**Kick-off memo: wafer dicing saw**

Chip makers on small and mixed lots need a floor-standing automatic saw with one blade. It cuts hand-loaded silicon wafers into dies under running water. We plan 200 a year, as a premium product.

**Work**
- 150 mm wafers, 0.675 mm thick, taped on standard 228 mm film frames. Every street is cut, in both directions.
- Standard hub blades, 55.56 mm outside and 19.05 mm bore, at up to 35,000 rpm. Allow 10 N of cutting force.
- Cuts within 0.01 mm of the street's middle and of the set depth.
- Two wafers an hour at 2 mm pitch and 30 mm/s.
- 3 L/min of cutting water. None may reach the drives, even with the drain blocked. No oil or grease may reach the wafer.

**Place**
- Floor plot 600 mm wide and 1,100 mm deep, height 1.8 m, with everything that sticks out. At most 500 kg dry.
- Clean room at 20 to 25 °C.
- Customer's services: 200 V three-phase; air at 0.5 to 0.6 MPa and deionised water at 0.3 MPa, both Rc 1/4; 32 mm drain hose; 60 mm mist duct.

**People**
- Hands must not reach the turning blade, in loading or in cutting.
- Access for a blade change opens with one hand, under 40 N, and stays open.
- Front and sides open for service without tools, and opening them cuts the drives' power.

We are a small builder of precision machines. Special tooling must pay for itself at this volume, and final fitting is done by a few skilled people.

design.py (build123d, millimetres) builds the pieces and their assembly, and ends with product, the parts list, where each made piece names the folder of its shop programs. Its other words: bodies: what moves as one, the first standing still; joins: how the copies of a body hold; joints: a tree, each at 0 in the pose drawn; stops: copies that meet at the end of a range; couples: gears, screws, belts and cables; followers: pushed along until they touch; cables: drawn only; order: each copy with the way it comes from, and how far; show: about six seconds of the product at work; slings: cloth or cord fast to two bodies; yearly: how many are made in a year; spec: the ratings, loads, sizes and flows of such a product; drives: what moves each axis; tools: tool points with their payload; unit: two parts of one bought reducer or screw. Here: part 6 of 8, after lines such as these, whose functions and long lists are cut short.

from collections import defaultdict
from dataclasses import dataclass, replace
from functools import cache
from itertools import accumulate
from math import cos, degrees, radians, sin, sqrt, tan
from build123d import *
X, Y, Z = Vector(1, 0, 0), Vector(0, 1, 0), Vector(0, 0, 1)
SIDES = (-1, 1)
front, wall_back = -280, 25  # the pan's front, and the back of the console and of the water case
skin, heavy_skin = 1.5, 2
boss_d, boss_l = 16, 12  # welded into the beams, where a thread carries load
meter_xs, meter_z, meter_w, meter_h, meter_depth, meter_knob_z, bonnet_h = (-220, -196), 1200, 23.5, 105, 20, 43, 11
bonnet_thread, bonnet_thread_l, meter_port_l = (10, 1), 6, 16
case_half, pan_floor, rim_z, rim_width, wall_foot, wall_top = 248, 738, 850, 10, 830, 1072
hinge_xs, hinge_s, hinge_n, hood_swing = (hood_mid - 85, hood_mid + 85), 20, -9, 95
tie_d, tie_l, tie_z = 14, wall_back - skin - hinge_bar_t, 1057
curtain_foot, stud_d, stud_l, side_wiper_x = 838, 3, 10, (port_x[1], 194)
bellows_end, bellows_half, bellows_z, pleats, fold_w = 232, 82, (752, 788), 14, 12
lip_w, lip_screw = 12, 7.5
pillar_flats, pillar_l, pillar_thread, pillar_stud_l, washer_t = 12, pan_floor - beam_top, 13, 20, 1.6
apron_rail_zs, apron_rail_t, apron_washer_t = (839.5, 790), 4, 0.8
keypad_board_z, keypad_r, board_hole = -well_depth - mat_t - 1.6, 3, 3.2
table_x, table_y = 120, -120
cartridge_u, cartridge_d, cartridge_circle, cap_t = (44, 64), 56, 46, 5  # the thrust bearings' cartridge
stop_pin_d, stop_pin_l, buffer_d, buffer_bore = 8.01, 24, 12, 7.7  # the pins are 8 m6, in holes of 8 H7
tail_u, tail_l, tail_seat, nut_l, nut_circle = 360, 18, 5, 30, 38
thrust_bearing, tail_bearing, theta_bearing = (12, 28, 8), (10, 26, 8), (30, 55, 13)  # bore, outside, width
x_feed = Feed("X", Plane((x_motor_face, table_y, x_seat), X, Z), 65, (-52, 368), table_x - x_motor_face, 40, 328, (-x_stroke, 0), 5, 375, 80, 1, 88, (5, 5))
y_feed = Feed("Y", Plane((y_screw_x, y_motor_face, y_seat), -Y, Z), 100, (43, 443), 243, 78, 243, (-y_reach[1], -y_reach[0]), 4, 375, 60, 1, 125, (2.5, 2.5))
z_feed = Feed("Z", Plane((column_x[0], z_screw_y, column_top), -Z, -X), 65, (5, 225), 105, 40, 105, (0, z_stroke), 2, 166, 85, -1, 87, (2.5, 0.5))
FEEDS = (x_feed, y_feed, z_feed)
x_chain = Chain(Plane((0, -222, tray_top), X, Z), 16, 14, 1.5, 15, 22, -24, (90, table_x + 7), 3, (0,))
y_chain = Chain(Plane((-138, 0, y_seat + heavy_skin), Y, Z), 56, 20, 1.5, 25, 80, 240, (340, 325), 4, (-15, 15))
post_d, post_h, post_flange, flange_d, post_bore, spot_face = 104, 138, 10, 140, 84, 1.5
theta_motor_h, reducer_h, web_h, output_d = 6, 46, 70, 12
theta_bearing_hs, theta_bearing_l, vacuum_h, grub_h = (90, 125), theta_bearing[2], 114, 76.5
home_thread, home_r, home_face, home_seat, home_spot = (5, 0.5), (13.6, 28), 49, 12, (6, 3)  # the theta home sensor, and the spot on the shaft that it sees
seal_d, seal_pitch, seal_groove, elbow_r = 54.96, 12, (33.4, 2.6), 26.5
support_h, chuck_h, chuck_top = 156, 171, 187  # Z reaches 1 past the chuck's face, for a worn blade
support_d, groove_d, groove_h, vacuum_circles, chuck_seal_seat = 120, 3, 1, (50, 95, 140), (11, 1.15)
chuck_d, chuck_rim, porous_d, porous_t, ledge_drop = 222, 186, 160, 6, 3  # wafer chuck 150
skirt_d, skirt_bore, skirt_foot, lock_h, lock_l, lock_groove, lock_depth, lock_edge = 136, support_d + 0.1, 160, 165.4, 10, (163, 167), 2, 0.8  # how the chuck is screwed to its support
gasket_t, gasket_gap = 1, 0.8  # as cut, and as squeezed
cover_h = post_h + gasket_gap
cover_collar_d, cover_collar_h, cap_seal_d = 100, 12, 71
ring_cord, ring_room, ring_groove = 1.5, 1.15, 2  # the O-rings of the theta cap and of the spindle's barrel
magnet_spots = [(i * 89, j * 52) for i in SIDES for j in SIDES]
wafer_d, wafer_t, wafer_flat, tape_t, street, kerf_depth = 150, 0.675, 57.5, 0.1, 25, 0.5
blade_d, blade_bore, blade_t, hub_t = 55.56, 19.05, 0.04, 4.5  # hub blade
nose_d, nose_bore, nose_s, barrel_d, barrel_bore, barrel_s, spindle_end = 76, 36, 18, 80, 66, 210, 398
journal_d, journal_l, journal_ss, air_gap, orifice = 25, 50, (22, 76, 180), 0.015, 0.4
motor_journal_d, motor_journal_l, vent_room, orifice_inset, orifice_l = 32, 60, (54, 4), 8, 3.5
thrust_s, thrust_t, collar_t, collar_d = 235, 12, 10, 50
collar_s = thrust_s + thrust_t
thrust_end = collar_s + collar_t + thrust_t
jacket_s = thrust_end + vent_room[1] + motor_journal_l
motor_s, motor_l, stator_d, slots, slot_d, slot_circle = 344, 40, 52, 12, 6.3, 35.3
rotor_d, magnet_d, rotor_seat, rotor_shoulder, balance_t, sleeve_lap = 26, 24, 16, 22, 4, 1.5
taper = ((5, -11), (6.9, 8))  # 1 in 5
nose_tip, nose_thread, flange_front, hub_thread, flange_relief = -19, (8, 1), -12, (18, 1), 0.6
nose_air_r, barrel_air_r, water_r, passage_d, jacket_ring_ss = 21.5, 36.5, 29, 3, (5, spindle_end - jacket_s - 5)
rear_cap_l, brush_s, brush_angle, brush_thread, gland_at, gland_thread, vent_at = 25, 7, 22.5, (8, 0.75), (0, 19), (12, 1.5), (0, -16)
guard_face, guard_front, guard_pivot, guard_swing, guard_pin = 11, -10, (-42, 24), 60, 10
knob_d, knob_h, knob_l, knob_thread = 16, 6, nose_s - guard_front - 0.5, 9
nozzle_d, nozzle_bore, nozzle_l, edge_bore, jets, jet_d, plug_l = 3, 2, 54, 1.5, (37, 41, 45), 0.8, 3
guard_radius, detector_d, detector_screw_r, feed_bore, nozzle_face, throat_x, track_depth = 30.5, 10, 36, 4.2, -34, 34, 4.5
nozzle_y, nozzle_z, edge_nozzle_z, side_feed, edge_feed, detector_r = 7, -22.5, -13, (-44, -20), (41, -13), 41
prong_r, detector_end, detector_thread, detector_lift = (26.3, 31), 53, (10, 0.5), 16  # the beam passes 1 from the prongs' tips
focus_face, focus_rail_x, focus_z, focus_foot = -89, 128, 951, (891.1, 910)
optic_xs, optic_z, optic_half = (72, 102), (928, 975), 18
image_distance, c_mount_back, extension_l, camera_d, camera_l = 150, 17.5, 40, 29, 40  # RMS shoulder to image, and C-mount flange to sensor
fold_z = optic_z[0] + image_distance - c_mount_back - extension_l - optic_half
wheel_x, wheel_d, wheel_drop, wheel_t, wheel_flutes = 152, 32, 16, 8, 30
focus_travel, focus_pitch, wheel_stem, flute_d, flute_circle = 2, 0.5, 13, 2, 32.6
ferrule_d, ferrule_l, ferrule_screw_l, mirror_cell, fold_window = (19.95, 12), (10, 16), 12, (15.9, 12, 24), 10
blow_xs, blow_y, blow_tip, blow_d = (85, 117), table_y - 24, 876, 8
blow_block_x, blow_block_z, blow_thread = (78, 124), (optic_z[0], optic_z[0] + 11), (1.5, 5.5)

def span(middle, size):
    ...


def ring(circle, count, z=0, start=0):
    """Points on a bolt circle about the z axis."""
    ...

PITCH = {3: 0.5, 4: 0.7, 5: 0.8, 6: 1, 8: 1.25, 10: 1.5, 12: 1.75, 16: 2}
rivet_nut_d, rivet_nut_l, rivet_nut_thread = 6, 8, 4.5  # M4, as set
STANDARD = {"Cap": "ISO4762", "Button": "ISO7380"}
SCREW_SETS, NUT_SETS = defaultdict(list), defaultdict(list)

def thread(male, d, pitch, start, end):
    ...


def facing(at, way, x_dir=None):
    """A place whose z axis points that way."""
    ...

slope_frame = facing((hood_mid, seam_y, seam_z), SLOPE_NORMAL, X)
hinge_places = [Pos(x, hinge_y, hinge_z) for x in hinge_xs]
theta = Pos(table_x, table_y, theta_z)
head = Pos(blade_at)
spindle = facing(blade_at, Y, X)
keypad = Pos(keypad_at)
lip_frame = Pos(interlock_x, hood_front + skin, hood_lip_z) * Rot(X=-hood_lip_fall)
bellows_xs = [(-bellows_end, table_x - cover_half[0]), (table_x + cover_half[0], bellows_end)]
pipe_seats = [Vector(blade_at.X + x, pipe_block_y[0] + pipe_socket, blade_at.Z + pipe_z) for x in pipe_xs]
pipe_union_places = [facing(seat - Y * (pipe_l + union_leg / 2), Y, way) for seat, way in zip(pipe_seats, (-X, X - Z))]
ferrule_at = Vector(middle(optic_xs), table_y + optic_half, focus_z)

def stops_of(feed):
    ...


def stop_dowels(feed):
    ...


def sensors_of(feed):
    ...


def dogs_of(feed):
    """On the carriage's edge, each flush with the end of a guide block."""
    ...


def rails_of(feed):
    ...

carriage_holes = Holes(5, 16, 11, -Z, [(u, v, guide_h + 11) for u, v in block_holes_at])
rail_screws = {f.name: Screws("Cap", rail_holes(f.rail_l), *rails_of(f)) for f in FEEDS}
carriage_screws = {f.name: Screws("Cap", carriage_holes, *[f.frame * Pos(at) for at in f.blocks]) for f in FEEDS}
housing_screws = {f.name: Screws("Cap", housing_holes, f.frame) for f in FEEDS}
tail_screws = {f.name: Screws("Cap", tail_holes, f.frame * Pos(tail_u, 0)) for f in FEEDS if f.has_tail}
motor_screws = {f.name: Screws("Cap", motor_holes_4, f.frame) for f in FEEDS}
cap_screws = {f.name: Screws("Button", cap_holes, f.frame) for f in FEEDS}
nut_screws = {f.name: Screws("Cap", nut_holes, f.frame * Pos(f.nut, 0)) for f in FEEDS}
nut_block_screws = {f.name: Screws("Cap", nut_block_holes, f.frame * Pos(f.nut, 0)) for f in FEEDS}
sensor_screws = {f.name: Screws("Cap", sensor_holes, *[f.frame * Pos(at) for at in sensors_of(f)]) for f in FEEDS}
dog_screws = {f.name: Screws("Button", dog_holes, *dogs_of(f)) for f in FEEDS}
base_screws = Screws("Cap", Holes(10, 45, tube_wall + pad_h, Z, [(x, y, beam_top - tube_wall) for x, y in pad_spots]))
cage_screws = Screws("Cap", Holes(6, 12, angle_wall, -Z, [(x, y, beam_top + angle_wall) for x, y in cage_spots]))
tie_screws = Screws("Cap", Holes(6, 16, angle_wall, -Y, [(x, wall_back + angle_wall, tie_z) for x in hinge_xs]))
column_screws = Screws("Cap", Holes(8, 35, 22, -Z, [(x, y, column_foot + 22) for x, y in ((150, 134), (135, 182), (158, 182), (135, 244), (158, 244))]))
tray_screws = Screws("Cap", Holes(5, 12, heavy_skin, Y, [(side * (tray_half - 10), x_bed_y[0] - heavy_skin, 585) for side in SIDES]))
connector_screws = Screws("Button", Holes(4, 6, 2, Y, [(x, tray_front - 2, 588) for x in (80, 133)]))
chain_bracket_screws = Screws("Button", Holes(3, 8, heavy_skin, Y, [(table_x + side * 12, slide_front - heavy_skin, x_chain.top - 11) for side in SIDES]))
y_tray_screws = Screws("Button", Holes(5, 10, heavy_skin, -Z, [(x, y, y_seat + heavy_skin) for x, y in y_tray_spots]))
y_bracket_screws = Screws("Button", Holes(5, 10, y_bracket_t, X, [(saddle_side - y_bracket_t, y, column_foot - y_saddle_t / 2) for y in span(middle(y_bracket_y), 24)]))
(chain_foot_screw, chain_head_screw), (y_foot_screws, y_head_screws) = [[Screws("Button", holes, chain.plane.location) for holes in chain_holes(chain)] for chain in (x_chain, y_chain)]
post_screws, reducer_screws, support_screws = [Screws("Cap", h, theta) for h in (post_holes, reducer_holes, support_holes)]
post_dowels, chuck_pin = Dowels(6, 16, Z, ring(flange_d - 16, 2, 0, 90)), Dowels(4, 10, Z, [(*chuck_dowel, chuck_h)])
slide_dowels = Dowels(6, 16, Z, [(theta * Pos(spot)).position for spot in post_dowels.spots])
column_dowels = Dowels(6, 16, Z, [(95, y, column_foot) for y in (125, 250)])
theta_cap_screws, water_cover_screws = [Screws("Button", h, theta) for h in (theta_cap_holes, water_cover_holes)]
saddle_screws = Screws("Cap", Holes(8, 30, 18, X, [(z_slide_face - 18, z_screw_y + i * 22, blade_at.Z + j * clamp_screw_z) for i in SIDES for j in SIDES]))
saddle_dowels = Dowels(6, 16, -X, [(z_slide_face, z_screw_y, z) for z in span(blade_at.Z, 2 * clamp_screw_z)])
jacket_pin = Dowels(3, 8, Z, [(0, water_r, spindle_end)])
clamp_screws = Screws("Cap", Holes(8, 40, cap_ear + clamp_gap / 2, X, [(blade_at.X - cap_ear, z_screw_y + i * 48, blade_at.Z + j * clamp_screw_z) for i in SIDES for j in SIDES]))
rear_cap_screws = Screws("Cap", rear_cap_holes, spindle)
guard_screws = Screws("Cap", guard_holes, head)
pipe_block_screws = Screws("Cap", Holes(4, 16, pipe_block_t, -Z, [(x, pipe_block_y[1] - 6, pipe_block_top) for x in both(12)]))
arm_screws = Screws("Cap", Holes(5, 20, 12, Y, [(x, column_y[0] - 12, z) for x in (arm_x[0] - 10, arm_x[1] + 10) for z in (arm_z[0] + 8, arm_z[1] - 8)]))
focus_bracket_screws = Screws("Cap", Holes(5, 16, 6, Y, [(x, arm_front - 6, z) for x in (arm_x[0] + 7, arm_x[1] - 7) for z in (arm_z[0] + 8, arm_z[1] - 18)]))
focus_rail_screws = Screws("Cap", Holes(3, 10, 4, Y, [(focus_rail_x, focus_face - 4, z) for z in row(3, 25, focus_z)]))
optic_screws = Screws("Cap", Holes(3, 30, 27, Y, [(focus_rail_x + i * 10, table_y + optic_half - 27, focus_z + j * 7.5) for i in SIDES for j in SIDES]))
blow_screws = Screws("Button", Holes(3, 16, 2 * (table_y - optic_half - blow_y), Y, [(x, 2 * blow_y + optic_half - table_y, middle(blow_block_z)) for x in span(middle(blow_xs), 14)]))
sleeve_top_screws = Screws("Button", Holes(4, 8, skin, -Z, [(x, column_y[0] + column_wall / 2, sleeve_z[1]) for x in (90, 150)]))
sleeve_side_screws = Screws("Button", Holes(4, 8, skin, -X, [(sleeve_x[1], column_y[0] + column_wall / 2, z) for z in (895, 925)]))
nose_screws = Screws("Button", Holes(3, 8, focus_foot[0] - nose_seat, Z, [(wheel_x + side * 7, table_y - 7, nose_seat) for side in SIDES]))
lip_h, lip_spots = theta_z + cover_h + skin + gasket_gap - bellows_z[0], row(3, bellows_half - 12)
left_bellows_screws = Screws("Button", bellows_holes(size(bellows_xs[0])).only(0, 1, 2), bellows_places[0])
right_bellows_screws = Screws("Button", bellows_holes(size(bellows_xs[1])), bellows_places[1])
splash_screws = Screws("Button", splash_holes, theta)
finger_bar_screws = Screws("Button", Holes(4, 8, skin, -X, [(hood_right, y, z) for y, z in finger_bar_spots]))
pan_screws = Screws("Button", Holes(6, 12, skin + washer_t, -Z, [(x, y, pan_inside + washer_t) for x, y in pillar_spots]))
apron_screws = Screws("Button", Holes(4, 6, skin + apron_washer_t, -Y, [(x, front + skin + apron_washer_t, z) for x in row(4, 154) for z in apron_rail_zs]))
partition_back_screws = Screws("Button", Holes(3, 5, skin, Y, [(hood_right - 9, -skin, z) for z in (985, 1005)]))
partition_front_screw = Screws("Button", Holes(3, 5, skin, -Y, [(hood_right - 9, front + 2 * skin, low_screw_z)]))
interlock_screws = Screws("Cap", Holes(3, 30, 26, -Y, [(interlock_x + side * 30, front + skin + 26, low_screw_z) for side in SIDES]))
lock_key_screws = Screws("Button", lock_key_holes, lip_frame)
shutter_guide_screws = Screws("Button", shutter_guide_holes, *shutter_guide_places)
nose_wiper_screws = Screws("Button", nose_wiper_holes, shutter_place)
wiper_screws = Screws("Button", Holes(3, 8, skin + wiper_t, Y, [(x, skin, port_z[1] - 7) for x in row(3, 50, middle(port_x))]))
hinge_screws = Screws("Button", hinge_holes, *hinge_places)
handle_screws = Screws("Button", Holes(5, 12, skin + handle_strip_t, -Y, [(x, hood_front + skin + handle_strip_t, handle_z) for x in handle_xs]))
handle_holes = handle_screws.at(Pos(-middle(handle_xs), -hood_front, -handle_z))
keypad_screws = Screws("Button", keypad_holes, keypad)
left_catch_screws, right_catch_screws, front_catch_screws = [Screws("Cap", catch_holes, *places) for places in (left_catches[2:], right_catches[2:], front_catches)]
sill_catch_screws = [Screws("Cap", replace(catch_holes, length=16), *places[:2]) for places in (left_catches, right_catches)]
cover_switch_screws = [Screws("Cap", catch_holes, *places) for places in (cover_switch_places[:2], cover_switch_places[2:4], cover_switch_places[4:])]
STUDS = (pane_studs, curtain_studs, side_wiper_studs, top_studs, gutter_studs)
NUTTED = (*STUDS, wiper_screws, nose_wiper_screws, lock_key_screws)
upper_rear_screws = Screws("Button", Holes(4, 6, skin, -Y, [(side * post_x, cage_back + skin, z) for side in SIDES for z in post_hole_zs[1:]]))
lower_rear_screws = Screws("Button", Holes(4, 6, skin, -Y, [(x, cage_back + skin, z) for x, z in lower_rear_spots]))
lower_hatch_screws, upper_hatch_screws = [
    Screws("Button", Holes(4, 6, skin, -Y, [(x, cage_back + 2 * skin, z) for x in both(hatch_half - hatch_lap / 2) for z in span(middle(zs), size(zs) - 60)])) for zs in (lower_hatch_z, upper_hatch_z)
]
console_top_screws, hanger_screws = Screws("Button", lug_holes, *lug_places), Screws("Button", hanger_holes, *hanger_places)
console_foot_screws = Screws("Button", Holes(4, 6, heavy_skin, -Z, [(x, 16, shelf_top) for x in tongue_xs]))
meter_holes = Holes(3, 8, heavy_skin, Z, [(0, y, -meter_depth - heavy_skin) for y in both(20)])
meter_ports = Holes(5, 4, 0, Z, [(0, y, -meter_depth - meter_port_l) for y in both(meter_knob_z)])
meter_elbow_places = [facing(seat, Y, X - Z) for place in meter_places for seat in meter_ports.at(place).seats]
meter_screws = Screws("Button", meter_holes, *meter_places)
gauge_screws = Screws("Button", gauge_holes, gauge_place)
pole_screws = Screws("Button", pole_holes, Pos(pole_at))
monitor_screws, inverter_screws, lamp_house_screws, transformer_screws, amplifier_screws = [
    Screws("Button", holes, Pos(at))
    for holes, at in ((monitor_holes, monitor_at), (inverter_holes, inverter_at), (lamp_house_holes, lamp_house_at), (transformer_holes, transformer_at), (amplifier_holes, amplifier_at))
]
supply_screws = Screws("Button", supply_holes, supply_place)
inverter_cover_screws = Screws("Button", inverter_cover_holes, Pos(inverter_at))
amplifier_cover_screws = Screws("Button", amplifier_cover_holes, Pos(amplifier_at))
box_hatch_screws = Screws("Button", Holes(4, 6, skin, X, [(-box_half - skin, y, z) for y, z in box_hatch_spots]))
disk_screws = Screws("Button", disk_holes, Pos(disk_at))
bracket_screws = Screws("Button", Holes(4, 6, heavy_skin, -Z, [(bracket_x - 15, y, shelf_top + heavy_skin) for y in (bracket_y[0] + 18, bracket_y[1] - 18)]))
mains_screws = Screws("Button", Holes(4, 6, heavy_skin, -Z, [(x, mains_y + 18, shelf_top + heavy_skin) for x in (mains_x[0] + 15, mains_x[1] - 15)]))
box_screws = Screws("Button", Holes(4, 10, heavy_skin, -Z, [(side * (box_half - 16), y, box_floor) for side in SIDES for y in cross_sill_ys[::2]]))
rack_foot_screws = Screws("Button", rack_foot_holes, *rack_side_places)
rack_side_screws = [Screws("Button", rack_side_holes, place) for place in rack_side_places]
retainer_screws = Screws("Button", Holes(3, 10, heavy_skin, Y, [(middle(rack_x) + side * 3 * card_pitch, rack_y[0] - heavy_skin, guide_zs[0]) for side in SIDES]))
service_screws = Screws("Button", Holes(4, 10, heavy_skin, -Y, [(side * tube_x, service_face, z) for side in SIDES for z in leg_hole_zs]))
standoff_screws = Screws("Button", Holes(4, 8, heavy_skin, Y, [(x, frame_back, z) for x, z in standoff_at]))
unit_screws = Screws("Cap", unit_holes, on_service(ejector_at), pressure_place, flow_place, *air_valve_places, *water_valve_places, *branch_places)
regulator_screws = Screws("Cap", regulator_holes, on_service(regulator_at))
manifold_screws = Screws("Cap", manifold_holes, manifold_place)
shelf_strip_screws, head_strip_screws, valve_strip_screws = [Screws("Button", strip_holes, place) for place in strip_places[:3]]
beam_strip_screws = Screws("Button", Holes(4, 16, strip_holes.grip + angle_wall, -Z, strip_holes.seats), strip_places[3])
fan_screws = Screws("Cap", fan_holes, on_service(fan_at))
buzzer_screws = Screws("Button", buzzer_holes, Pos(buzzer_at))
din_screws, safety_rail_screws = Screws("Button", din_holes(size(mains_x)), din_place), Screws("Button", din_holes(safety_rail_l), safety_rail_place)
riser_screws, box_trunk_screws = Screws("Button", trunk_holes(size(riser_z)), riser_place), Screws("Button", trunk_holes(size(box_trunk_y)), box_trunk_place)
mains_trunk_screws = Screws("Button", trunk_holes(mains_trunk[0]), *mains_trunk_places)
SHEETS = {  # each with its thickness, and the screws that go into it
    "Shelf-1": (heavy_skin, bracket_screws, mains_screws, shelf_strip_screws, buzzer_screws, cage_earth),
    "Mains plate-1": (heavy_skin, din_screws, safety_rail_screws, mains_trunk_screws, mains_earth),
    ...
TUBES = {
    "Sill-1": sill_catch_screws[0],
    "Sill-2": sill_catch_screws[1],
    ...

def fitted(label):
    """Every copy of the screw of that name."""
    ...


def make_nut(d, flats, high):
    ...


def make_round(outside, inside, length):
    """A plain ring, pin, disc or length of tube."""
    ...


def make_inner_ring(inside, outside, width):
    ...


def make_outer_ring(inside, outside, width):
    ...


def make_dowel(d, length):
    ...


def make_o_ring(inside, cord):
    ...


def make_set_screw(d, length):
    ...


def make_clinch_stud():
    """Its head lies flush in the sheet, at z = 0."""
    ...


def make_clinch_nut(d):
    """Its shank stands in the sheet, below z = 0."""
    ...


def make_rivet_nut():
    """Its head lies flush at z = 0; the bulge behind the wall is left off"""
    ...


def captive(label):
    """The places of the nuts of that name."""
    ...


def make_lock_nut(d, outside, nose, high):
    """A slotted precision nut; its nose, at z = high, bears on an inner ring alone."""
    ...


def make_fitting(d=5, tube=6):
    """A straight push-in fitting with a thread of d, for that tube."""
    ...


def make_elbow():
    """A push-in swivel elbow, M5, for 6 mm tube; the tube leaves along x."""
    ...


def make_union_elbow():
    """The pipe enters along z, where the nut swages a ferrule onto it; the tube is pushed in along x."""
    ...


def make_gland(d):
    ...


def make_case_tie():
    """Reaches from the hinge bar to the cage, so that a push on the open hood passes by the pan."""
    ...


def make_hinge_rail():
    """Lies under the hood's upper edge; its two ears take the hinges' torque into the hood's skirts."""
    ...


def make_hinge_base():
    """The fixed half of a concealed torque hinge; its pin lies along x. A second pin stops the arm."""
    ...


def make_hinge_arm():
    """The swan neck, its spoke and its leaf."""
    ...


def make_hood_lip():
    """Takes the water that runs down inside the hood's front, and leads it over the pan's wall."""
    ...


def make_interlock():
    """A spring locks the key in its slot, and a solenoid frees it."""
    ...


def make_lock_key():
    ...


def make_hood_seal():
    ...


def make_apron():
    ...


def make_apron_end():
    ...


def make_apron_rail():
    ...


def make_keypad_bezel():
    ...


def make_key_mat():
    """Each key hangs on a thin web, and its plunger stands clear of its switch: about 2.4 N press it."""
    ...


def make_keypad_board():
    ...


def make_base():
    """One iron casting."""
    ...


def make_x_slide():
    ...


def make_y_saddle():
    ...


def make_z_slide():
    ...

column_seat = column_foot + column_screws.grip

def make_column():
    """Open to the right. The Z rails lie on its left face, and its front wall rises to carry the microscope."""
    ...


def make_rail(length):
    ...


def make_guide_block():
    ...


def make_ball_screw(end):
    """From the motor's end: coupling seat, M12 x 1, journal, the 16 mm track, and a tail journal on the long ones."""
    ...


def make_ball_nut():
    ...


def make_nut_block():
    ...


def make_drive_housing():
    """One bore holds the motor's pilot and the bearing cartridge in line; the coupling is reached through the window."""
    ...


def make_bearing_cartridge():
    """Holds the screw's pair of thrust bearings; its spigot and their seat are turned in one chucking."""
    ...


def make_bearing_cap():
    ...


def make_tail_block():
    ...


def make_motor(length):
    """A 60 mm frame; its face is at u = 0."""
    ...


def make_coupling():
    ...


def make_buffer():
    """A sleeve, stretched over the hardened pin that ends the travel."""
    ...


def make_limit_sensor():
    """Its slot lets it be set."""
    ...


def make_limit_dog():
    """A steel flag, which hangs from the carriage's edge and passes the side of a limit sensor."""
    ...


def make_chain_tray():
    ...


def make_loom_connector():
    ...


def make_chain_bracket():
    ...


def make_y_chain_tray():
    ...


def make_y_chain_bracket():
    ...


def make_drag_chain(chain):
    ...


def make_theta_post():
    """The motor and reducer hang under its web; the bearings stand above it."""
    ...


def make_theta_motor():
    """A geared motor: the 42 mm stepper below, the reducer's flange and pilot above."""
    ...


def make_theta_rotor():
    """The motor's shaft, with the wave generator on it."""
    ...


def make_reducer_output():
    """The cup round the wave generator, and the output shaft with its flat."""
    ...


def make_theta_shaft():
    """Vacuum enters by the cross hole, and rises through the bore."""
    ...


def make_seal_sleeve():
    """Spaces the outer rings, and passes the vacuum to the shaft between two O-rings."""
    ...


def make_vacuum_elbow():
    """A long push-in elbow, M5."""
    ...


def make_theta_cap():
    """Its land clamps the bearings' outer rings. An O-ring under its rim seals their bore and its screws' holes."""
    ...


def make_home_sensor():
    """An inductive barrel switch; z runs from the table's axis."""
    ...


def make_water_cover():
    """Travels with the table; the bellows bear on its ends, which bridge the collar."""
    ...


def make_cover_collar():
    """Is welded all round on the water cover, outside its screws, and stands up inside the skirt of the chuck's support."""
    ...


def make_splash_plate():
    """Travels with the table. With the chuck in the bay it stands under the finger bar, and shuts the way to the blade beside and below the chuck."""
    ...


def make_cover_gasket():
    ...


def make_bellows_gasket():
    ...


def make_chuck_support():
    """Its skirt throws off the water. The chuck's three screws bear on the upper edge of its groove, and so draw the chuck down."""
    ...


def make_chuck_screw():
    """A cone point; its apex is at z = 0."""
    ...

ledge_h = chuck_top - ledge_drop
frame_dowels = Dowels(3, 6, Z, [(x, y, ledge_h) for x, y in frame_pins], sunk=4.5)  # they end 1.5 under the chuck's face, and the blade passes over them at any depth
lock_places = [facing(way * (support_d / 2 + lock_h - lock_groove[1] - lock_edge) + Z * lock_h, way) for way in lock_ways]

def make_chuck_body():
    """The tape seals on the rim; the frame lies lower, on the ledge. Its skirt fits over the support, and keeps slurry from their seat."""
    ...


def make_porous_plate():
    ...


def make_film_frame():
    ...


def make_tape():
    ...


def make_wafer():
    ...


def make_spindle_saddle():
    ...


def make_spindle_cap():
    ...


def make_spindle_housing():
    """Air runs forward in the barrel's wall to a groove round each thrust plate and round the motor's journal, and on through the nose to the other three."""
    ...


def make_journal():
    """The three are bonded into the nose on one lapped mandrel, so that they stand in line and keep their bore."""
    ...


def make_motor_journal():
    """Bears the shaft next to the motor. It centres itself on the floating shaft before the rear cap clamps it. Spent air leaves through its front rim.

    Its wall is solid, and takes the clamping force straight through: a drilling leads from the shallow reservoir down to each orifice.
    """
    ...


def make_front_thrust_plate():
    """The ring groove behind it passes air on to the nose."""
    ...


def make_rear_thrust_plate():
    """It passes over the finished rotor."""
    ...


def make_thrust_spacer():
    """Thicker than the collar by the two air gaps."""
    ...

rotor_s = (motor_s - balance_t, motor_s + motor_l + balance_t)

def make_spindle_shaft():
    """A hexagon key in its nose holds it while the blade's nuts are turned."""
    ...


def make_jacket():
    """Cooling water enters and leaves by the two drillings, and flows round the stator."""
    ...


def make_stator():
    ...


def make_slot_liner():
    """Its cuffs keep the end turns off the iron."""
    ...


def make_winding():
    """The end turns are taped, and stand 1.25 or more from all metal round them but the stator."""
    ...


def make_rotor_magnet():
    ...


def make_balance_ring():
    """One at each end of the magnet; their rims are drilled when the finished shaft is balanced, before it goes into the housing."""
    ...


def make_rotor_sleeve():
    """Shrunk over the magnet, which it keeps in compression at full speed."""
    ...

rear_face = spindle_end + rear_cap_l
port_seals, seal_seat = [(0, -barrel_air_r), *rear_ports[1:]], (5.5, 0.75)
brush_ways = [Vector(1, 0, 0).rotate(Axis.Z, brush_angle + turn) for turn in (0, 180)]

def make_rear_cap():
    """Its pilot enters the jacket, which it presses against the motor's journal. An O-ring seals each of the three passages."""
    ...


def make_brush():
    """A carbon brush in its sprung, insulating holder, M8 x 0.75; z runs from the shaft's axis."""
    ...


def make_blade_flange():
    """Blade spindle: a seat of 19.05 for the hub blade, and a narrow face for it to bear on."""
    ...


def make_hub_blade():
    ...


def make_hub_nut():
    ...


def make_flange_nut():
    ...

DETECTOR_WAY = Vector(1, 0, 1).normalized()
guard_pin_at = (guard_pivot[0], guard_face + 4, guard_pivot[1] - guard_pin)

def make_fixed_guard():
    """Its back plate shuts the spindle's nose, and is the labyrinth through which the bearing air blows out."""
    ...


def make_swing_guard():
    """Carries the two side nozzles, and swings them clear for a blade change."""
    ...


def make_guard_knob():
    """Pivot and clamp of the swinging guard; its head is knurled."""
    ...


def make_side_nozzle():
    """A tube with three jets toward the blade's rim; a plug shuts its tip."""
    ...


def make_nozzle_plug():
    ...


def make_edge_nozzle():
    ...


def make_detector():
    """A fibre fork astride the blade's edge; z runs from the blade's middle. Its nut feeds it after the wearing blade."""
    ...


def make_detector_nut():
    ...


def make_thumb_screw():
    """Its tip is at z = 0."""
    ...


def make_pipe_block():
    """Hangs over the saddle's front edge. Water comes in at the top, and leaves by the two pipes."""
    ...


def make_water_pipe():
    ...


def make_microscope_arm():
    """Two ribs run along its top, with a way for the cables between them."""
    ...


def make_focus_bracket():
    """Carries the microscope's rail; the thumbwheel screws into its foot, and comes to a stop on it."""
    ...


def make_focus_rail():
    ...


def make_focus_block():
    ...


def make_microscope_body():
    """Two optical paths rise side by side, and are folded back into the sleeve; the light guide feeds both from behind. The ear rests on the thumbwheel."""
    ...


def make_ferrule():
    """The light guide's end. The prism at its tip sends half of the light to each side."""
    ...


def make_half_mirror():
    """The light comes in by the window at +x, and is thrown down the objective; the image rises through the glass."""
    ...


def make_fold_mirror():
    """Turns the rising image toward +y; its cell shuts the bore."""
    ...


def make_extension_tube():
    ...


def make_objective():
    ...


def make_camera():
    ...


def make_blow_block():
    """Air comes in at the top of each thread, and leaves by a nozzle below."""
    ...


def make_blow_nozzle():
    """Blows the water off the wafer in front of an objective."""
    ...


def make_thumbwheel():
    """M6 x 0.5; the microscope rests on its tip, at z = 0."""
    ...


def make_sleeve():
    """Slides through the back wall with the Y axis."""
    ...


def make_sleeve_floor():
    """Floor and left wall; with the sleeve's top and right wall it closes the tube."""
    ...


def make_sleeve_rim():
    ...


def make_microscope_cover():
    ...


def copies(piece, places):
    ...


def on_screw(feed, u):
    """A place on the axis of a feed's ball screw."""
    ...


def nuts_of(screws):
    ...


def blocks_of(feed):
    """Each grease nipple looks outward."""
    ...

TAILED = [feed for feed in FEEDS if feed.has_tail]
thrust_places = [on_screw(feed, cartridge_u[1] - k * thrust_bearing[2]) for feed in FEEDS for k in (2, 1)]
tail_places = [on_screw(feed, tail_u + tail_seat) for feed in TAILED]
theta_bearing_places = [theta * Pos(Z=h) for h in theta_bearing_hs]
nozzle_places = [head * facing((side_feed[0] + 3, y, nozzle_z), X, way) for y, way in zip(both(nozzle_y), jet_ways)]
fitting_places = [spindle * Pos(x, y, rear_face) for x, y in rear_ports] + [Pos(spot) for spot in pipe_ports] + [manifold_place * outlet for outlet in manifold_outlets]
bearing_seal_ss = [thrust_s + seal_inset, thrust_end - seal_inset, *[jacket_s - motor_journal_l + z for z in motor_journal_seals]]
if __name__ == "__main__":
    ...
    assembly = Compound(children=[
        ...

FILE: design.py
        *copies(make_case_tie(), [facing((x, wall_back, tie_z), -Y) for x in hinge_xs]),  # Case tie
        slope_frame * Pos(Z=-skin) * make_hinge_rail(),  # Hinge rail-1
        *copies(make_hinge_base(), hinge_places),  # Hinge base
        *copies(make_hinge_arm(), hinge_places),  # Hinge arm
        make_interlock(),  # Hood switch-1
        make_hood_lip(),  # Hood lip-1
        lip_frame * make_lock_key(),  # Hood switch key-1
        make_hood_seal(),  # Hood seal-1
        *copies(make_clinch_stud(), [facing(seat, studs.way) for studs in STUDS for seat in studs.seats]),  # Clinch stud
        *copies(make_nut(3, 5.5, 2.4), [place for holes in NUTTED for place in nuts_of(holes)]),  # Nut M3
        make_apron(),  # Apron-1
        *copies(make_round(9, 4.3, apron_washer_t), [facing(seat, -Y) for seat in apron_screws.seats]),  # Apron washer
        *copies(make_apron_end(), [Pos(X=-case_half), Pos(X=case_half - skin)]),  # Apron end
        *copies(make_apron_rail(), [Pos(0, front, z) for z in apron_rail_zs]),  # Apron rail
        keypad * make_keypad_bezel(),  # Keypad bezel-1
        keypad * make_key_mat(),  # Key mat-1
        keypad * Pos(Z=keypad_board_z) * make_keypad_board(),  # Keypad board-1
        # base and feed axes
        make_base(),  # Base-1
        make_x_slide(),  # X slide-1
        make_y_saddle(),  # Y saddle-1
        make_column(),  # Column-1
        make_z_slide(),  # Z slide-1
        *copies(make_dowel(6, 16), slide_dowels.places + column_dowels.places + saddle_dowels.places),  # Dowel
        *copies(make_rail(x_feed.rail_l), rails_of(x_feed)),  # X rail
        *copies(make_rail(y_feed.rail_l), rails_of(y_feed)),  # Y rail
        *copies(make_rail(z_feed.rail_l), rails_of(z_feed)),  # Z rail
        *copies(make_guide_block(), blocks_of(x_feed)),  # X guide block
        *copies(make_guide_block(), blocks_of(y_feed)),  # Y guide block
        *copies(make_guide_block(), blocks_of(z_feed)),  # Z guide block
        on_screw(x_feed, 0) * make_ball_screw(x_feed.screw_end),  # X ball screw-1
        on_screw(y_feed, 0) * make_ball_screw(y_feed.screw_end),  # Y ball screw-1
        on_screw(z_feed, 0) * make_ball_screw(z_feed.screw_end),  # Z ball screw-1
        x_feed.frame * Pos(X=x_feed.nut) * make_ball_nut(),  # X ball nut-1
        y_feed.frame * Pos(X=y_feed.nut) * make_ball_nut(),  # Y ball nut-1
        z_feed.frame * Pos(X=z_feed.nut) * make_ball_nut(),  # Z ball nut-1
        x_feed.frame * make_motor(x_feed.motor_l),  # X motor case-1
        y_feed.frame * make_motor(y_feed.motor_l),  # Y motor case-1
        z_feed.frame * make_motor(z_feed.motor_l),  # Z motor case-1
        on_screw(x_feed, -20) * make_round(8, 0, 41),  # X motor shaft-1
        on_screw(y_feed, -20) * make_round(8, 0, 41),  # Y motor shaft-1
        on_screw(z_feed, -20) * make_round(8, 0, 41),  # Z motor shaft-1
        *copies(make_nut_block(), [feed.frame * Pos(X=feed.nut) for feed in FEEDS]),  # Nut block
        *copies(make_drive_housing(), [feed.frame for feed in FEEDS]),  # Drive housing
        *copies(make_bearing_cartridge(), [on_screw(feed, 0) for feed in FEEDS]),  # Bearing cartridge
        *copies(make_bearing_cap(), [on_screw(feed, cartridge_u[1]) for feed in FEEDS]),  # Bearing cap
        *copies(make_inner_ring(*thrust_bearing), thrust_places),  # Thrust bearing inner ring
        *copies(make_outer_ring(*thrust_bearing), thrust_places),  # Thrust bearing outer ring
        *copies(make_lock_nut(12, 20, 17, 10), [on_screw(feed, 38) for feed in FEEDS]),  # Screw lock nut
        *copies(make_coupling(), [on_screw(feed, 0) for feed in FEEDS]),  # Coupling
        *copies(make_tail_block(), [feed.frame * Pos(X=tail_u) for feed in TAILED]),  # Tail block
        *copies(make_inner_ring(*tail_bearing), tail_places),  # Tail bearing inner ring
        *copies(make_outer_ring(*tail_bearing), tail_places),  # Tail bearing outer ring
        *copies(make_dowel(stop_pin_d, stop_pin_l), [place for feed in FEEDS for place in stop_dowels(feed).places]),  # Stop pin
        *copies(make_buffer(), [feed.frame * Pos(at) for feed in FEEDS for at in stops_of(feed)]),  # Buffer
        *copies(make_limit_sensor(), [feed.frame * Pos(at) for feed in FEEDS for at in sensors_of(feed)]),  # Limit sensor
        *copies(make_limit_dog(), [place for feed in FEEDS for place in dogs_of(feed)]),  # Limit dog
        make_chain_tray(),  # Chain tray-1
        make_loom_connector(),  # Loom connector-1
        make_chain_bracket(),  # Chain bracket-1
        x_chain.plane.location * make_drag_chain(x_chain),  # Drag chain-1
        make_y_chain_tray(),  # Y chain tray-1
        make_y_chain_bracket(),  # Y chain bracket-1
        y_chain.plane.location * make_drag_chain(y_chain),  # Y drag chain-1
        # theta and chuck
        theta * make_theta_post(),  # Theta post-1
        theta * make_theta_motor(),  # Theta motor case-1
        theta * Pos(Z=reducer_h) * make_theta_rotor(),  # Theta motor shaft-1
        theta * make_reducer_output(),  # Reducer output-1
        theta * make_theta_shaft(),  # Theta shaft-1
        theta * facing((-13, 0, grub_h), -X) * make_set_screw(4, 8),  # Theta set screw-1
        *copies(make_inner_ring(*theta_bearing), theta_bearing_places),  # Theta bearing inner ring
        *copies(make_outer_ring(*theta_bearing), theta_bearing_places),  # Theta bearing outer ring
        theta * Pos(Z=theta_bearing_hs[0] - 8) * make_lock_nut(30, 45, 37, 8),  # Theta lock nut-1
        theta * make_seal_sleeve(),  # Seal sleeve-1
        *copies(make_o_ring(30, 2), [theta * Pos(Z=h) for h in span(vacuum_h, seal_pitch)]),  # Vacuum O-ring
        theta * facing((elbow_r, 0, vacuum_h), X, -Z) * make_vacuum_elbow(),  # Vacuum elbow-1
        theta * make_theta_cap(),  # Theta cap-1
        theta * Pos(Z=post_h + ring_room / 2) * make_o_ring(cap_seal_d, ring_cord),  # Cap O-ring-1
        theta * facing((0, 0, grub_h), -Y, X) * make_home_sensor(),  # Home sensor-1
        theta * facing((0, -home_face, grub_h), -Y, X) * make_nut(5, 8, 2.5),  # Sensor nut-1
        theta * make_water_cover(),  # Water cover-1
        theta * Pos(Z=cover_h + skin) * make_cover_collar(),  # Cover collar-1
        theta * make_splash_plate(),  # Splash plate-1
        theta * Pos(Z=post_h + (gasket_gap - gasket_t) / 2) * make_cover_gasket(),  # Cover gasket-1
        *copies(make_bellows_gasket(), [Pos(x + side * lip_screw, table_y, bellows_z[0] + lip_h - (gasket_gap + gasket_t) / 2) for ends in bellows_xs for x, side in zip(ends, SIDES)]),  # Bellows gasket
        theta * make_chuck_support(),  # Chuck support-1
        theta * chuck_pin.places[0] * make_dowel(4, 10),  # Chuck dowel-1
        theta * make_chuck_body(),  # Chuck body-1
        *copies(make_chuck_screw(), [theta * place for place in lock_places]),  # Chuck screw
        theta * Pos(Z=chuck_h - chuck_seal_seat[1] / 2) * make_o_ring(8, 1.5),  # Chuck O-ring-1
        theta * Pos(Z=chuck_top - porous_t) * make_porous_plate(),  # Porous plate-1
        *copies(make_dowel(3, 6), [theta * place for place in frame_dowels.places]),  # Frame pin
        *copies(make_round(10, 0, 2), [theta * Pos(x, y, ledge_h - 2) for x, y in magnet_spots]),  # Frame magnet
        theta * Pos(Z=chuck_top) * make_tape(),  # Dicing tape-1
        theta * Pos(Z=ledge_h + tape_t) * make_film_frame(),  # Film frame-1
        theta * Pos(Z=chuck_top + tape_t) * make_wafer(),  # Wafer-1
        # air spindle
        make_spindle_saddle(),  # Spindle saddle-1
        make_spindle_cap(),  # Spindle cap-1

        spindle * make_spindle_housing(),  # Spindle housing-1
        *copies(make_journal(), [spindle * Pos(Z=s) for s in journal_ss]),  # Air journal
        spindle * Pos(Z=thrust_s) * make_front_thrust_plate(),  # Front thrust plate-1
        spindle * Pos(Z=collar_s) * make_thrust_spacer(),  # Thrust spacer-1
        spindle * Pos(Z=thrust_end) * Rot(X=180) * make_rear_thrust_plate(),  # Rear thrust plate-1
        spindle * Pos(Z=jacket_s - motor_journal_l) * make_motor_journal(),  # Motor journal-1
        spindle * make_spindle_shaft(),  # Spindle shaft-1
        spindle * Pos(Z=jacket_s) * make_jacket(),  # Cooling jacket-1
        *copies(make_o_ring(barrel_bore - 2 * ring_cord, ring_cord), [spindle * Pos(Z=jacket_s + s) for s in jacket_ring_ss]),  # Jacket O-ring
        *copies(make_o_ring(barrel_bore - 2 * ring_cord, ring_cord), [spindle * Pos(Z=s) for s in bearing_seal_ss]),  # Bearing O-ring
        spindle * Pos(Z=motor_s) * make_stator(),  # Stator-1
        *copies(make_slot_liner(), [spindle * Pos(spot) for spot in ring(slot_circle, slots, motor_s)]),  # Slot liner
        spindle * Pos(Z=motor_s) * make_winding(),  # Stator winding-1
        spindle * Pos(Z=motor_s) * make_rotor_magnet(),  # Rotor magnet-1
        *copies(make_balance_ring(), [spindle * Pos(Z=s) for s in (rotor_s[0], motor_s + motor_l)]),  # Balance ring
        spindle * Pos(Z=motor_s - sleeve_lap) * make_rotor_sleeve(),  # Rotor sleeve-1
        spindle * make_rear_cap(),  # Spindle rear cap-1
        spindle * jacket_pin.places[0] * make_dowel(3, 8),  # Jacket pin-1
        *copies(make_o_ring(3, 1), [spindle * Pos(x, y, spindle_end + seal_seat[1] / 2) for x, y in port_seals]),  # Port O-ring
        *copies(make_brush(), [spindle * facing((0, 0, spindle_end + brush_s), way) for way in brush_ways]),  # Earth brush
        spindle * Pos(*gland_at, rear_face) * make_gland(gland_thread[0]),  # Spindle gland-1
        *copies(make_fitting(), fitting_places),  # Tube fitting
        spindle * make_blade_flange(),  # Blade flange-1
        spindle * Pos(Z=flange_front) * make_flange_nut(),  # Flange nut-1
        spindle * make_hub_blade(),  # Hub blade-1
        spindle * Pos(Z=-hub_t) * make_hub_nut(),  # Hub nut-1
        # blade guard
        head * make_fixed_guard(),  # Fixed guard-1
        head * make_swing_guard(),  # Swing guard-1
        head * facing((guard_pivot[0], guard_front, guard_pivot[1]), -Y) * make_guard_knob(),  # Guard knob-1
        head * facing(guard_pin_at, -Y) * make_dowel(3, 8),  # Guard stop pin-1
        *copies(make_side_nozzle(), nozzle_places),  # Side nozzle
        *copies(make_nozzle_plug(), [place * Pos(Z=nozzle_l - plug_l) for place in nozzle_places]),  # Nozzle plug
        head * facing((edge_feed[0] - 2.5, 0, edge_nozzle_z), -X) * make_edge_nozzle(),  # Edge nozzle-1
        *copies(make_elbow(), [head * facing((x, nose_s, z), Y, Z) for x, z in (edge_feed, side_feed)] + meter_elbow_places),  # Tube elbow
        head * facing((0, 0, 0), DETECTOR_WAY, Y) * make_detector(),  # Breakage detector-1
        head * facing(DETECTOR_WAY * detector_r, DETECTOR_WAY, Y) * make_detector_nut(),  # Detector nut-1
        head * facing(DETECTOR_WAY * detector_screw_r - Y * (detector_d / 2), -Y) * make_thumb_screw(),  # Detector set screw-1
        make_pipe_block(),  # Pipe block-1
        *copies(make_water_pipe(), [facing(seat, -Y) for seat in pipe_seats]),  # Water pipe
        *copies(make_union_elbow(), pipe_union_places),  # Pipe elbow
        # microscope
        make_microscope_arm(),  # Microscope arm-1
        make_focus_bracket(),  # Focus bracket-1
        make_focus_rail(),  # Focus rail-1
        make_focus_block(),  # Focus block-1
        make_microscope_body(),  # Microscope body-1
        facing(ferrule_at, -Y, X) * make_ferrule(),  # Light guide ferrule-1
        facing(ferrule_at - Vector(0, ferrule_l[0] / 2, ferrule_d[0] / 2 + ferrule_screw_l), -Z) * make_set_screw(3, ferrule_screw_l),  # Ferrule set screw-1
        *copies(make_half_mirror(), [Pos(x, table_y, focus_z) * Rot(Z=turn) for x, turn in zip(optic_xs, (0, 180))]),  # Half mirror
        *copies(make_objective(), [Pos(x, table_y, optic_z[0]) for x in optic_xs]),  # Objective
        *copies(make_fold_mirror(), [Pos(x, table_y, fold_z) for x in optic_xs]),  # Fold mirror
        *copies(make_extension_tube(), [facing((x, table_y + optic_half, fold_z), Y) for x in optic_xs]),  # Extension tube
        *copies(make_camera(), [facing((x, table_y + optic_half + extension_l, fold_z), Y) for x in optic_xs]),  # Camera
        make_blow_block(),  # Blow block-1
        *copies(make_blow_nozzle(), [Pos(x, blow_y, blow_block_z[0]) for x in blow_xs]),  # Blow nozzle
        *copies(make_fitting(5, 4), [Pos(x, blow_y, blow_block_z[1]) for x in blow_xs]),  # Blow fitting
        Pos(wheel_x, table_y, optic_z[0]) * make_thumbwheel(),  # Thumbwheel-1
        make_sleeve(),  # Sleeve-1
        make_sleeve_floor(),  # Sleeve floor-1
        make_sleeve_rim(),  # Sleeve rim-1
        make_microscope_cover(),  # Microscope cover-1
        # captive nuts and screws
        *copies(make_clinch_nut(3), captive("Clinch nut M3")),  # Clinch nut M3
        *copies(make_clinch_nut(4), captive("Clinch nut M4")),  # Clinch nut M4
        *copies(make_clinch_nut(5), captive("Clinch nut M5")),  # Clinch nut M5
        *copies(make_rivet_nut(), captive("Rivet nut M4")),  # Rivet nut M4
        *fitted("Button screw M3x5"),  # Button screw M3x5
        *fitted("Button screw M3x6"),  # Button screw M3x6
        *fitted("Button screw M3x8"),  # Button screw M3x8
        *fitted("Button screw M3x10"),  # Button screw M3x10
        *fitted("Button screw M3x12"),  # Button screw M3x12
        *fitted("Button screw M3x16"),  # Button screw M3x16
        *fitted("Button screw M4x5"),  # Button screw M4x5
        *fitted("Button screw M4x6"),  # Button screw M4x6
        *fitted("Button screw M4x8"),  # Button screw M4x8
        *fitted("Button screw M4x10"),  # Button screw M4x10
        *fitted("Button screw M4x12"),  # Button screw M4x12
        *fitted("Button screw M4x16"),  # Button screw M4x16
        *fitted("Button screw M4x20"),  # Button screw M4x20
        *fitted("Button screw M5x10"),  # Button screw M5x10
        *fitted("Button screw M5x12"),  # Button screw M5x12
        *fitted("Button screw M6x12"),  # Button screw M6x12
        *fitted("Cap screw M3x10"),  # Cap screw M3x10
        *fitted("Cap screw M3x20"),  # Cap screw M3x20
        *fitted("Cap screw M3x30"),  # Cap screw M3x30
        *fitted("Cap screw M3x40"),  # Cap screw M3x40
        *fitted("Cap screw M4x12"),  # Cap screw M4x12
        *fitted("Cap screw M4x16"),  # Cap screw M4x16
        *fitted("Cap screw M4x30"),  # Cap screw M4x30
        *fitted("Cap screw M4x35"),  # Cap screw M4x35
        *fitted("Cap screw M4x40"),  # Cap screw M4x40
        *fitted("Cap screw M4x55"),  # Cap screw M4x55
        *fitted("Cap screw M5x12"),  # Cap screw M5x12
        *fitted("Cap screw M5x16"),  # Cap screw M5x16
        *fitted("Cap screw M5x20"),  # Cap screw M5x20
        *fitted("Cap screw M6x12"),  # Cap screw M6x12
        *fitted("Cap screw M6x16"),  # Cap screw M6x16
        *fitted("Cap screw M6x20"),  # Cap screw M6x20
        *fitted("Cap screw M8x30"),  # Cap screw M8x30
        *fitted("Cap screw M8x35"),  # Cap screw M8x35
        *fitted("Cap screw M8x40"),  # Cap screw M8x40
        *fitted("Cap screw M10x45"),  # Cap screw M10x45
    ])


# ================================================================ product
CREAM, FRAME_GREY, CONSOLE_BLACK, IRON_BLACK = "#e2e0d5 paint", "#d8dbd8 paint", "#2c2e33 paint", "#232427 paint"
STAINLESS, BLACK_ANODISE, BLACK_PLASTIC, GREY_PLASTIC, WHITE_PLASTIC = "stainless steel", "#1d1d20 anodised", "#18181a plastic", "#9a9da0 plastic", "#e9e7df plastic"


def made(material, finish, *names, **more):
    return {name: {"folder": name.lower().replace(" ", "_"), "material": material, "finish": finish, **more} for name in names}


def bought(what, finish, material, grams, threads=None, **more):
    return {"bought": what, "finish": finish, "material": material, "grams": grams, **({"threads": threads} if threads else {}), **more}


def stainless(what):
    return {"bought": what, "finish": STAINLESS, "material": "stainless steel"}


def screw_piece(head, d, length):
    """Button heads and the smallest cap screws stand where water reaches, and are stainless. On the axes and the spindle all are set with locking fluid."""
    what = f"{STANDARD[head]} M{d}x{length}"
    return stainless(f"{what} A2") if head == "Button" or d == 3 else {"bought": what}


def axial(male, d, pitch, z, **more):
    return [{**thread(male, d, pitch, (0, 0, z[0]), (0, 0, z[1])), **more}]


def feed_pieces(feed, motor, grams):
    n, guide = feed.name, f"linear guide size 20, rail {feed.rail_l} long, two blocks with wipers and grease nipples"
    screw = f"ground ball screw 16 x {feed.lead}, preloaded flange nut, machined ends"
    return {
        f"{n} rail": bought(guide, "steel", "steel", round(2.3 * feed.rail_l)),
        f"{n} guide block": bought(guide, "steel", "steel", 280, carriage_holes.threads()),
        f"{n} ball screw": bought(screw, "steel", "steel", round(1.4 * feed.screw_end), axial(True, 12, 1, (36, 48))),
        f"{n} ball nut": bought(screw, "steel", "steel", 190),
        f"{n} motor case": bought(motor, BLACK_PLASTIC, "aluminium", grams),
        f"{n} motor shaft": bought(motor, "steel", "steel", 16),
    }


def bearing_rings(name, what, *grams, material="steel"):
    return {f"{name} bearing {side} ring": bought(what, "steel", material, mass) for side, mass in zip(("inner", "outer"), grams)}


METER, GAUGE, LAMP = "panel flowmeter 0.2 to 2 L/min with needle valve", "flanged vacuum gauge 50 mm", "pilot lamp 16 mm, green, 24 V"
KEY, VOLUME, STOP = "key switch 22 mm, short body, off - on - start", "panel potentiometer 16 mm with knob, 10 k", "emergency stop switch 22 mm, short body with 2 NC built in, twist to release"
POLE, MONITOR, HINGE = "signal lamp 24 V 5 W on pole with folding friction foot", "9 inch monochrome video monitor 100 V 28 W", "concealed torque hinge 2.2 N m with stop at 95 degrees, stainless"
THETA_MOTOR, FOCUS_GUIDE = "stepper motor 42 mm, two phases 1.2 A, 24 V, with strain wave reducer 100 to 1, 5 N m", "miniature linear guide size 12, rail 70 long"
INVERTER, DISK_DRIVE = "high-frequency inverter 200 V, 2.2 kVA, to 667 Hz", "3.5 inch disk drive 5 V"

PIECES = {
    **made(
        "mild steel S235", FRAME_GREY, "Sill", "Leg", "Cross beam", "Cross sill", "Foot plate", "Base pad", "Post",
        "Foot rail", "Side rail", "Front rail", "Shelf rail", "Rear rail", "Post brace", "Left beam", "Right beam",
    ),
    **made("mild steel S235", FRAME_GREY, "Thread boss", threads=axial(False, 6, 1, (-boss_l, 0))),
    **made("steel DC01", FRAME_GREY, "Shelf", "Box tub", "Box roof", "Box hatch", "Service plate", "Sill bracket"),
    **made("steel DC01", CREAM, "Lower left panel", "Lower right panel", "Upper panel", "Front panel", "Top cover", "Upper rear panel", "Lower rear panel", "Sleeve", "Sleeve floor", "Sleeve rim"),
    **made("steel DC01", CREAM, "Upper hatch", "Lower hatch"),
    **made("stainless steel 304", CREAM, "Drain outlet", "Duct outlet"),
    **made("steel DC01", CONSOLE_BLACK, "Console", "Console end", "Console lug", "Drive cover", "Cover seat", "Meter bracket"),
    **made("steel DC01", IRON_BLACK, "Chain tray", "Chain bracket", "Y chain tray", "Y chain bracket"),
    **made("galvanised steel DX51D", "zinc steel", "Unit bracket", "Mains plate", "Rack side", "Card retainer", "Console hanger", "Limit dog"),
    **made(
        "stainless steel 304", STAINLESS, "Pan", "Pan bracket", "Slot collar", "Bellows plate", "Back wall", "Hood head", "Partition", "Drain stub", "Duct stub", "Wiper strip",
        "Curtain strip", "Hinge bar", "Hinge rail", "Case tie", "Hood", "Apron", "Apron end", "Apron rail", "Water cover", "Side nozzle", "Nozzle plug", "Edge nozzle",
    ),
    **made("stainless steel 304", STAINLESS, "Wall rib", "Gutter", "Side wiper strip", "Water pipe", "Handle strip", "Pan corner", "Drip chute", "Wiper plate", "Hood lip", "Cover collar", "Splash plate"),
    **made("aluminium 5052-H32", BLACK_ANODISE, "Finger bar"),
    **made("stainless steel 304", "blackened steel", "Hood handle"),
    **made(
        "stainless steel 303", STAINLESS, "Panel standoff", "Pan pillar", "Theta shaft", "Theta cap", "Chuck support",
        "Chuck body", "Spindle housing", "Thrust spacer", "Balance ring", "Cooling jacket", "Spindle rear cap", "Pipe block",
    ),
    **made("stainless steel 303", STAINLESS, "Guard knob", threads=axial(True, 5, 0.8, (-knob_l, knob_thread - knob_l))),
    **made("stainless steel 303", STAINLESS, "Blow nozzle", threads=axial(True, 5, 0.8, blow_thread)),
    **made("stainless steel 303", STAINLESS, "Thumbwheel", threads=axial(True, 6, focus_pitch, (-wheel_drop - wheel_stem, -wheel_drop - 1.5))),
    # the threads of both nuts are left-handed, so that the cut tightens them
    **made("stainless steel 303", STAINLESS, "Flange nut", threads=axial(False, *nose_thread, (-6, 0), left=True)),
    **made("stainless steel 420", STAINLESS, "Spindle shaft", threads=axial(True, *nose_thread, (nose_tip, taper[0][1] - 1.5), left=True)),
    **made("stainless steel 303", STAINLESS, "Hub nut", threads=axial(False, *hub_thread, (-6, 0), left=True)),
    **made("stainless steel 420", STAINLESS, "Blade flange", threads=axial(True, *hub_thread, (flange_front, -1 - hub_t), left=True)),
    **made("acrylic", "clear", "Hood window", "Drip strip"),
    **made("acrylic", "#34323a clear", "Screen window"),
    **made("acetal (POM)", WHITE_PLASTIC, "Shutter", "Shutter guide", "Card guide"),
    **made("rubber EPDM", "black rubber", "Wiper", "Side wiper", "Curtain", "Shutter wiper", "Cover gasket", "Bellows gasket"),
    **made("rubber PU", "#c9b27a plastic", "Hood seal"),
    **made("silicone", "#dcdfe4 plastic", "Key mat"),
    **made("FR4", "green plastic", "Keypad board", "Controller board", "Stepper board", "Inverter cover", "Amplifier cover"),
    **made("ABS", "#e2e0d5 plastic", "Microscope cover"),
    **made("cast iron GJL-300", IRON_BLACK, "Base", "Column", "X slide", "Y saddle", "Z slide"),
    **made("cast iron", IRON_BLACK, "Spindle saddle", "Spindle cap", "Theta post"),
    **made("steel C45", "blackened steel", "Drive housing", "Bearing cartridge", "Bearing cap", "Nut block", "Tail block"),
    **made("bronze CuSn12", "bronze", "Seal sleeve", "Air journal", "Motor journal", "Front thrust plate", "Rear thrust plate"),
    **made("ceramic Al2O3", "#8e9396 ceramic", "Porous plate"),  # fired open-pored, 10 to 25 micron
    **made("electrical steel NO20", "steel", "Stator"),
    **made("insulation winding", "#d9c9a0 plastic", "Slot liner"),
    **made("copper winding", "copper", "Stator winding"),
    **made("titanium grade 5", "steel", "Rotor sleeve"),
    **made("aluminium 6061-T6", "#45484a anodised", "Keypad bezel"),
    **made("aluminium 6061-T6", "aluminium", "Swing guard", "Air manifold"),
    **made("aluminium 6061-T6", "aluminium", "Fixed guard", threads=[thread(False, 5, 0.8, (guard_pivot[0], guard_face, guard_pivot[1]), (guard_pivot[0], nose_s, guard_pivot[1]))]),
    **made("aluminium 6061-T6", BLACK_ANODISE, "Microscope arm", "Microscope body", "Blow block"),
    **made("aluminium 6061-T6", CREAM, "Focus bracket", threads=[thread(False, 6, focus_pitch, *[(wheel_x, table_y, z) for z in focus_foot])]),
    **feed_pieces(x_feed, "AC servo motor 60 mm with a stepper's flange and shaft, 200 W, 0.64 N m, 4500 rpm, with encoder", 950),
    **feed_pieces(y_feed, "stepper motor 60 mm, two phases 1.2 A, 0.8 N m, 24 V", 800),
    **feed_pieces(z_feed, "stepper motor 60 mm, two phases 1.2 A, 0.8 N m, with spring brake 24 V", 1100),
    **{label: screw_piece(sets[0].head, sets[0].d, sets[0].length) for label, sets in SCREW_SETS.items()},
    **bearing_rings("Thrust", "angular contact ball bearing 7001 2RS, 12 x 28 x 8, matched for preload", 9, 13),
    **bearing_rings("Tail", "ball bearing 6000 2RS, 10 x 26 x 8", 7, 12),
    **bearing_rings("Theta", "stainless angular contact ball bearing 7006 2RS, class P4, 30 x 55 x 13, back to back", 45, 70, material="stainless steel"),
    "Foot nut": {"bought": "ISO4032 M16"},
    "Nut M3": stainless("ISO4032 M3x0.5 A2"),
    "Nut M4": {"bought": "ISO4032 M4"},
    "Sensor nut": {"bought": "ISO4035 M5x0.5"},
    "Clinch nut M3": stainless("CLINCH M3"),
    "Clinch nut M4": {"bought": "CLINCH M4"},
    "Clinch nut M5": {"bought": "CLINCH M5"},
    "Rivet nut M4": bought("blind rivet nut M4, flush head, for walls of 2 to 3", "zinc steel", "steel", 1, axial(False, 4, PITCH[4], (-rivet_nut_l, rivet_nut_thread - rivet_nut_l))),
    "Clinch stud": stainless(f"STUD M{stud_d}x{stud_l}"),
    "Sealing washer": {"bought": "NYLON M6"},
    "Apron washer": {"bought": "NYLON M4"},
    "Pillar stud": {"bought": f"ISO4026 M6x{pillar_stud_l}"},
    "Theta set screw": {"bought": "ISO4026 M4x8"},
    "Detector set screw": bought("knurled thumb screw M3 x 8, DIN 653", STAINLESS, "stainless steel", 3, axial(True, 3, PITCH[3], (0, 8))),
    "Detector nut": bought("knurled ring nut M10 x 0.5", STAINLESS, "stainless steel", 2, axial(False, *detector_thread, (0, 4))),
    "Ferrule set screw": {"bought": f"ISO4026 M3x{ferrule_screw_l}"},
    "Chuck dowel": stainless("ISO2338 4x10"),
    "Dowel": {"bought": "ISO2338 6x16"},
    "Jacket pin": {"bought": "ISO2338 3x8"},
    "Frame pin": stainless("ISO2338 3x6"),
    "Guard stop pin": stainless("ISO2338 3x8"),
    "Cover magnet": {"bought": "MAGNET 8x2"},
    "Frame magnet": {"bought": "MAGNET 10x2"},
    "Vacuum O-ring": {"bought": "ORING 30x2"},
    "Jacket O-ring": {"bought": "ORING 63x1.5"},
    "Bearing O-ring": {"bought": "ORING 63x1.5"},
    "Cap O-ring": {"bought": "ORING 71x1.5"},
    "Chuck O-ring": {"bought": "ORING 8x1.5"},
    "Chuck screw": bought(f"set screw M5 x {lock_l} with cone point, ISO 4027 A2", STAINLESS, "stainless steel", 1, axial(True, 5, PITCH[5], (2.5, lock_l + 0.6))),
    "Port O-ring": {"bought": "ORING 3x1"},
    "Levelling foot": bought("levelling foot M16, pad 70", "zinc steel", "steel", 450, axial(True, 16, 2, (22, 90))),
    "Magnetic catch": bought("magnet catch 45 x 20, 60 N", "brass", "steel", 45),
    "Cover switch": bought("cover interlock switch with plunger, 2 contacts that open when it is let out, 24 V 3 A", BLACK_PLASTIC, "PBT", 16),
    "Flowmeter": bought(METER, BLACK_PLASTIC, "acrylic", 70, [*meter_holes.threads(), *meter_ports.threads(), thread(False, *bonnet_thread, (0, meter_knob_z, 0), (0, meter_knob_z, -bonnet_thread_l - 1))]),
    "Flowmeter tube": bought(METER, "#c9b9ad plastic", "glass", 8),

    "Needle valve bonnet": bought(METER, "chrome", "brass", 10, axial(True, *bonnet_thread, (-bonnet_thread_l, 0))),
    "Needle valve knob": bought(METER, "#17382e plastic", "brass", 8),
    "Vacuum gauge": bought(GAUGE, BLACK_PLASTIC, "steel", 120),
    "Gauge bezel": bought(GAUGE, "chrome", "steel", 10),
    "Gauge dial": bought(GAUGE, "white paint", "aluminium", 1),
    "Gauge glass": bought(GAUGE, "clear", "glass", 6),
    "Power lamp": bought(LAMP, BLACK_PLASTIC, "PC", 10, axial(True, 16, 1, (-12, 0))),
    "Power lamp lens": bought(LAMP, "#14a85c plastic", "PC", 1),
    "Key switch": bought(KEY, BLACK_PLASTIC, "zinc", 60, axial(True, 22, 1, (-12, 0))),
    "Key switch bezel": bought(KEY, "chrome", "zinc", 10),
    "Key": bought(KEY, "steel", "brass", 15),
    "Volume control": bought(VOLUME, BLACK_PLASTIC, "PBT", 12, axial(True, 16, 1, (-12, 0))),
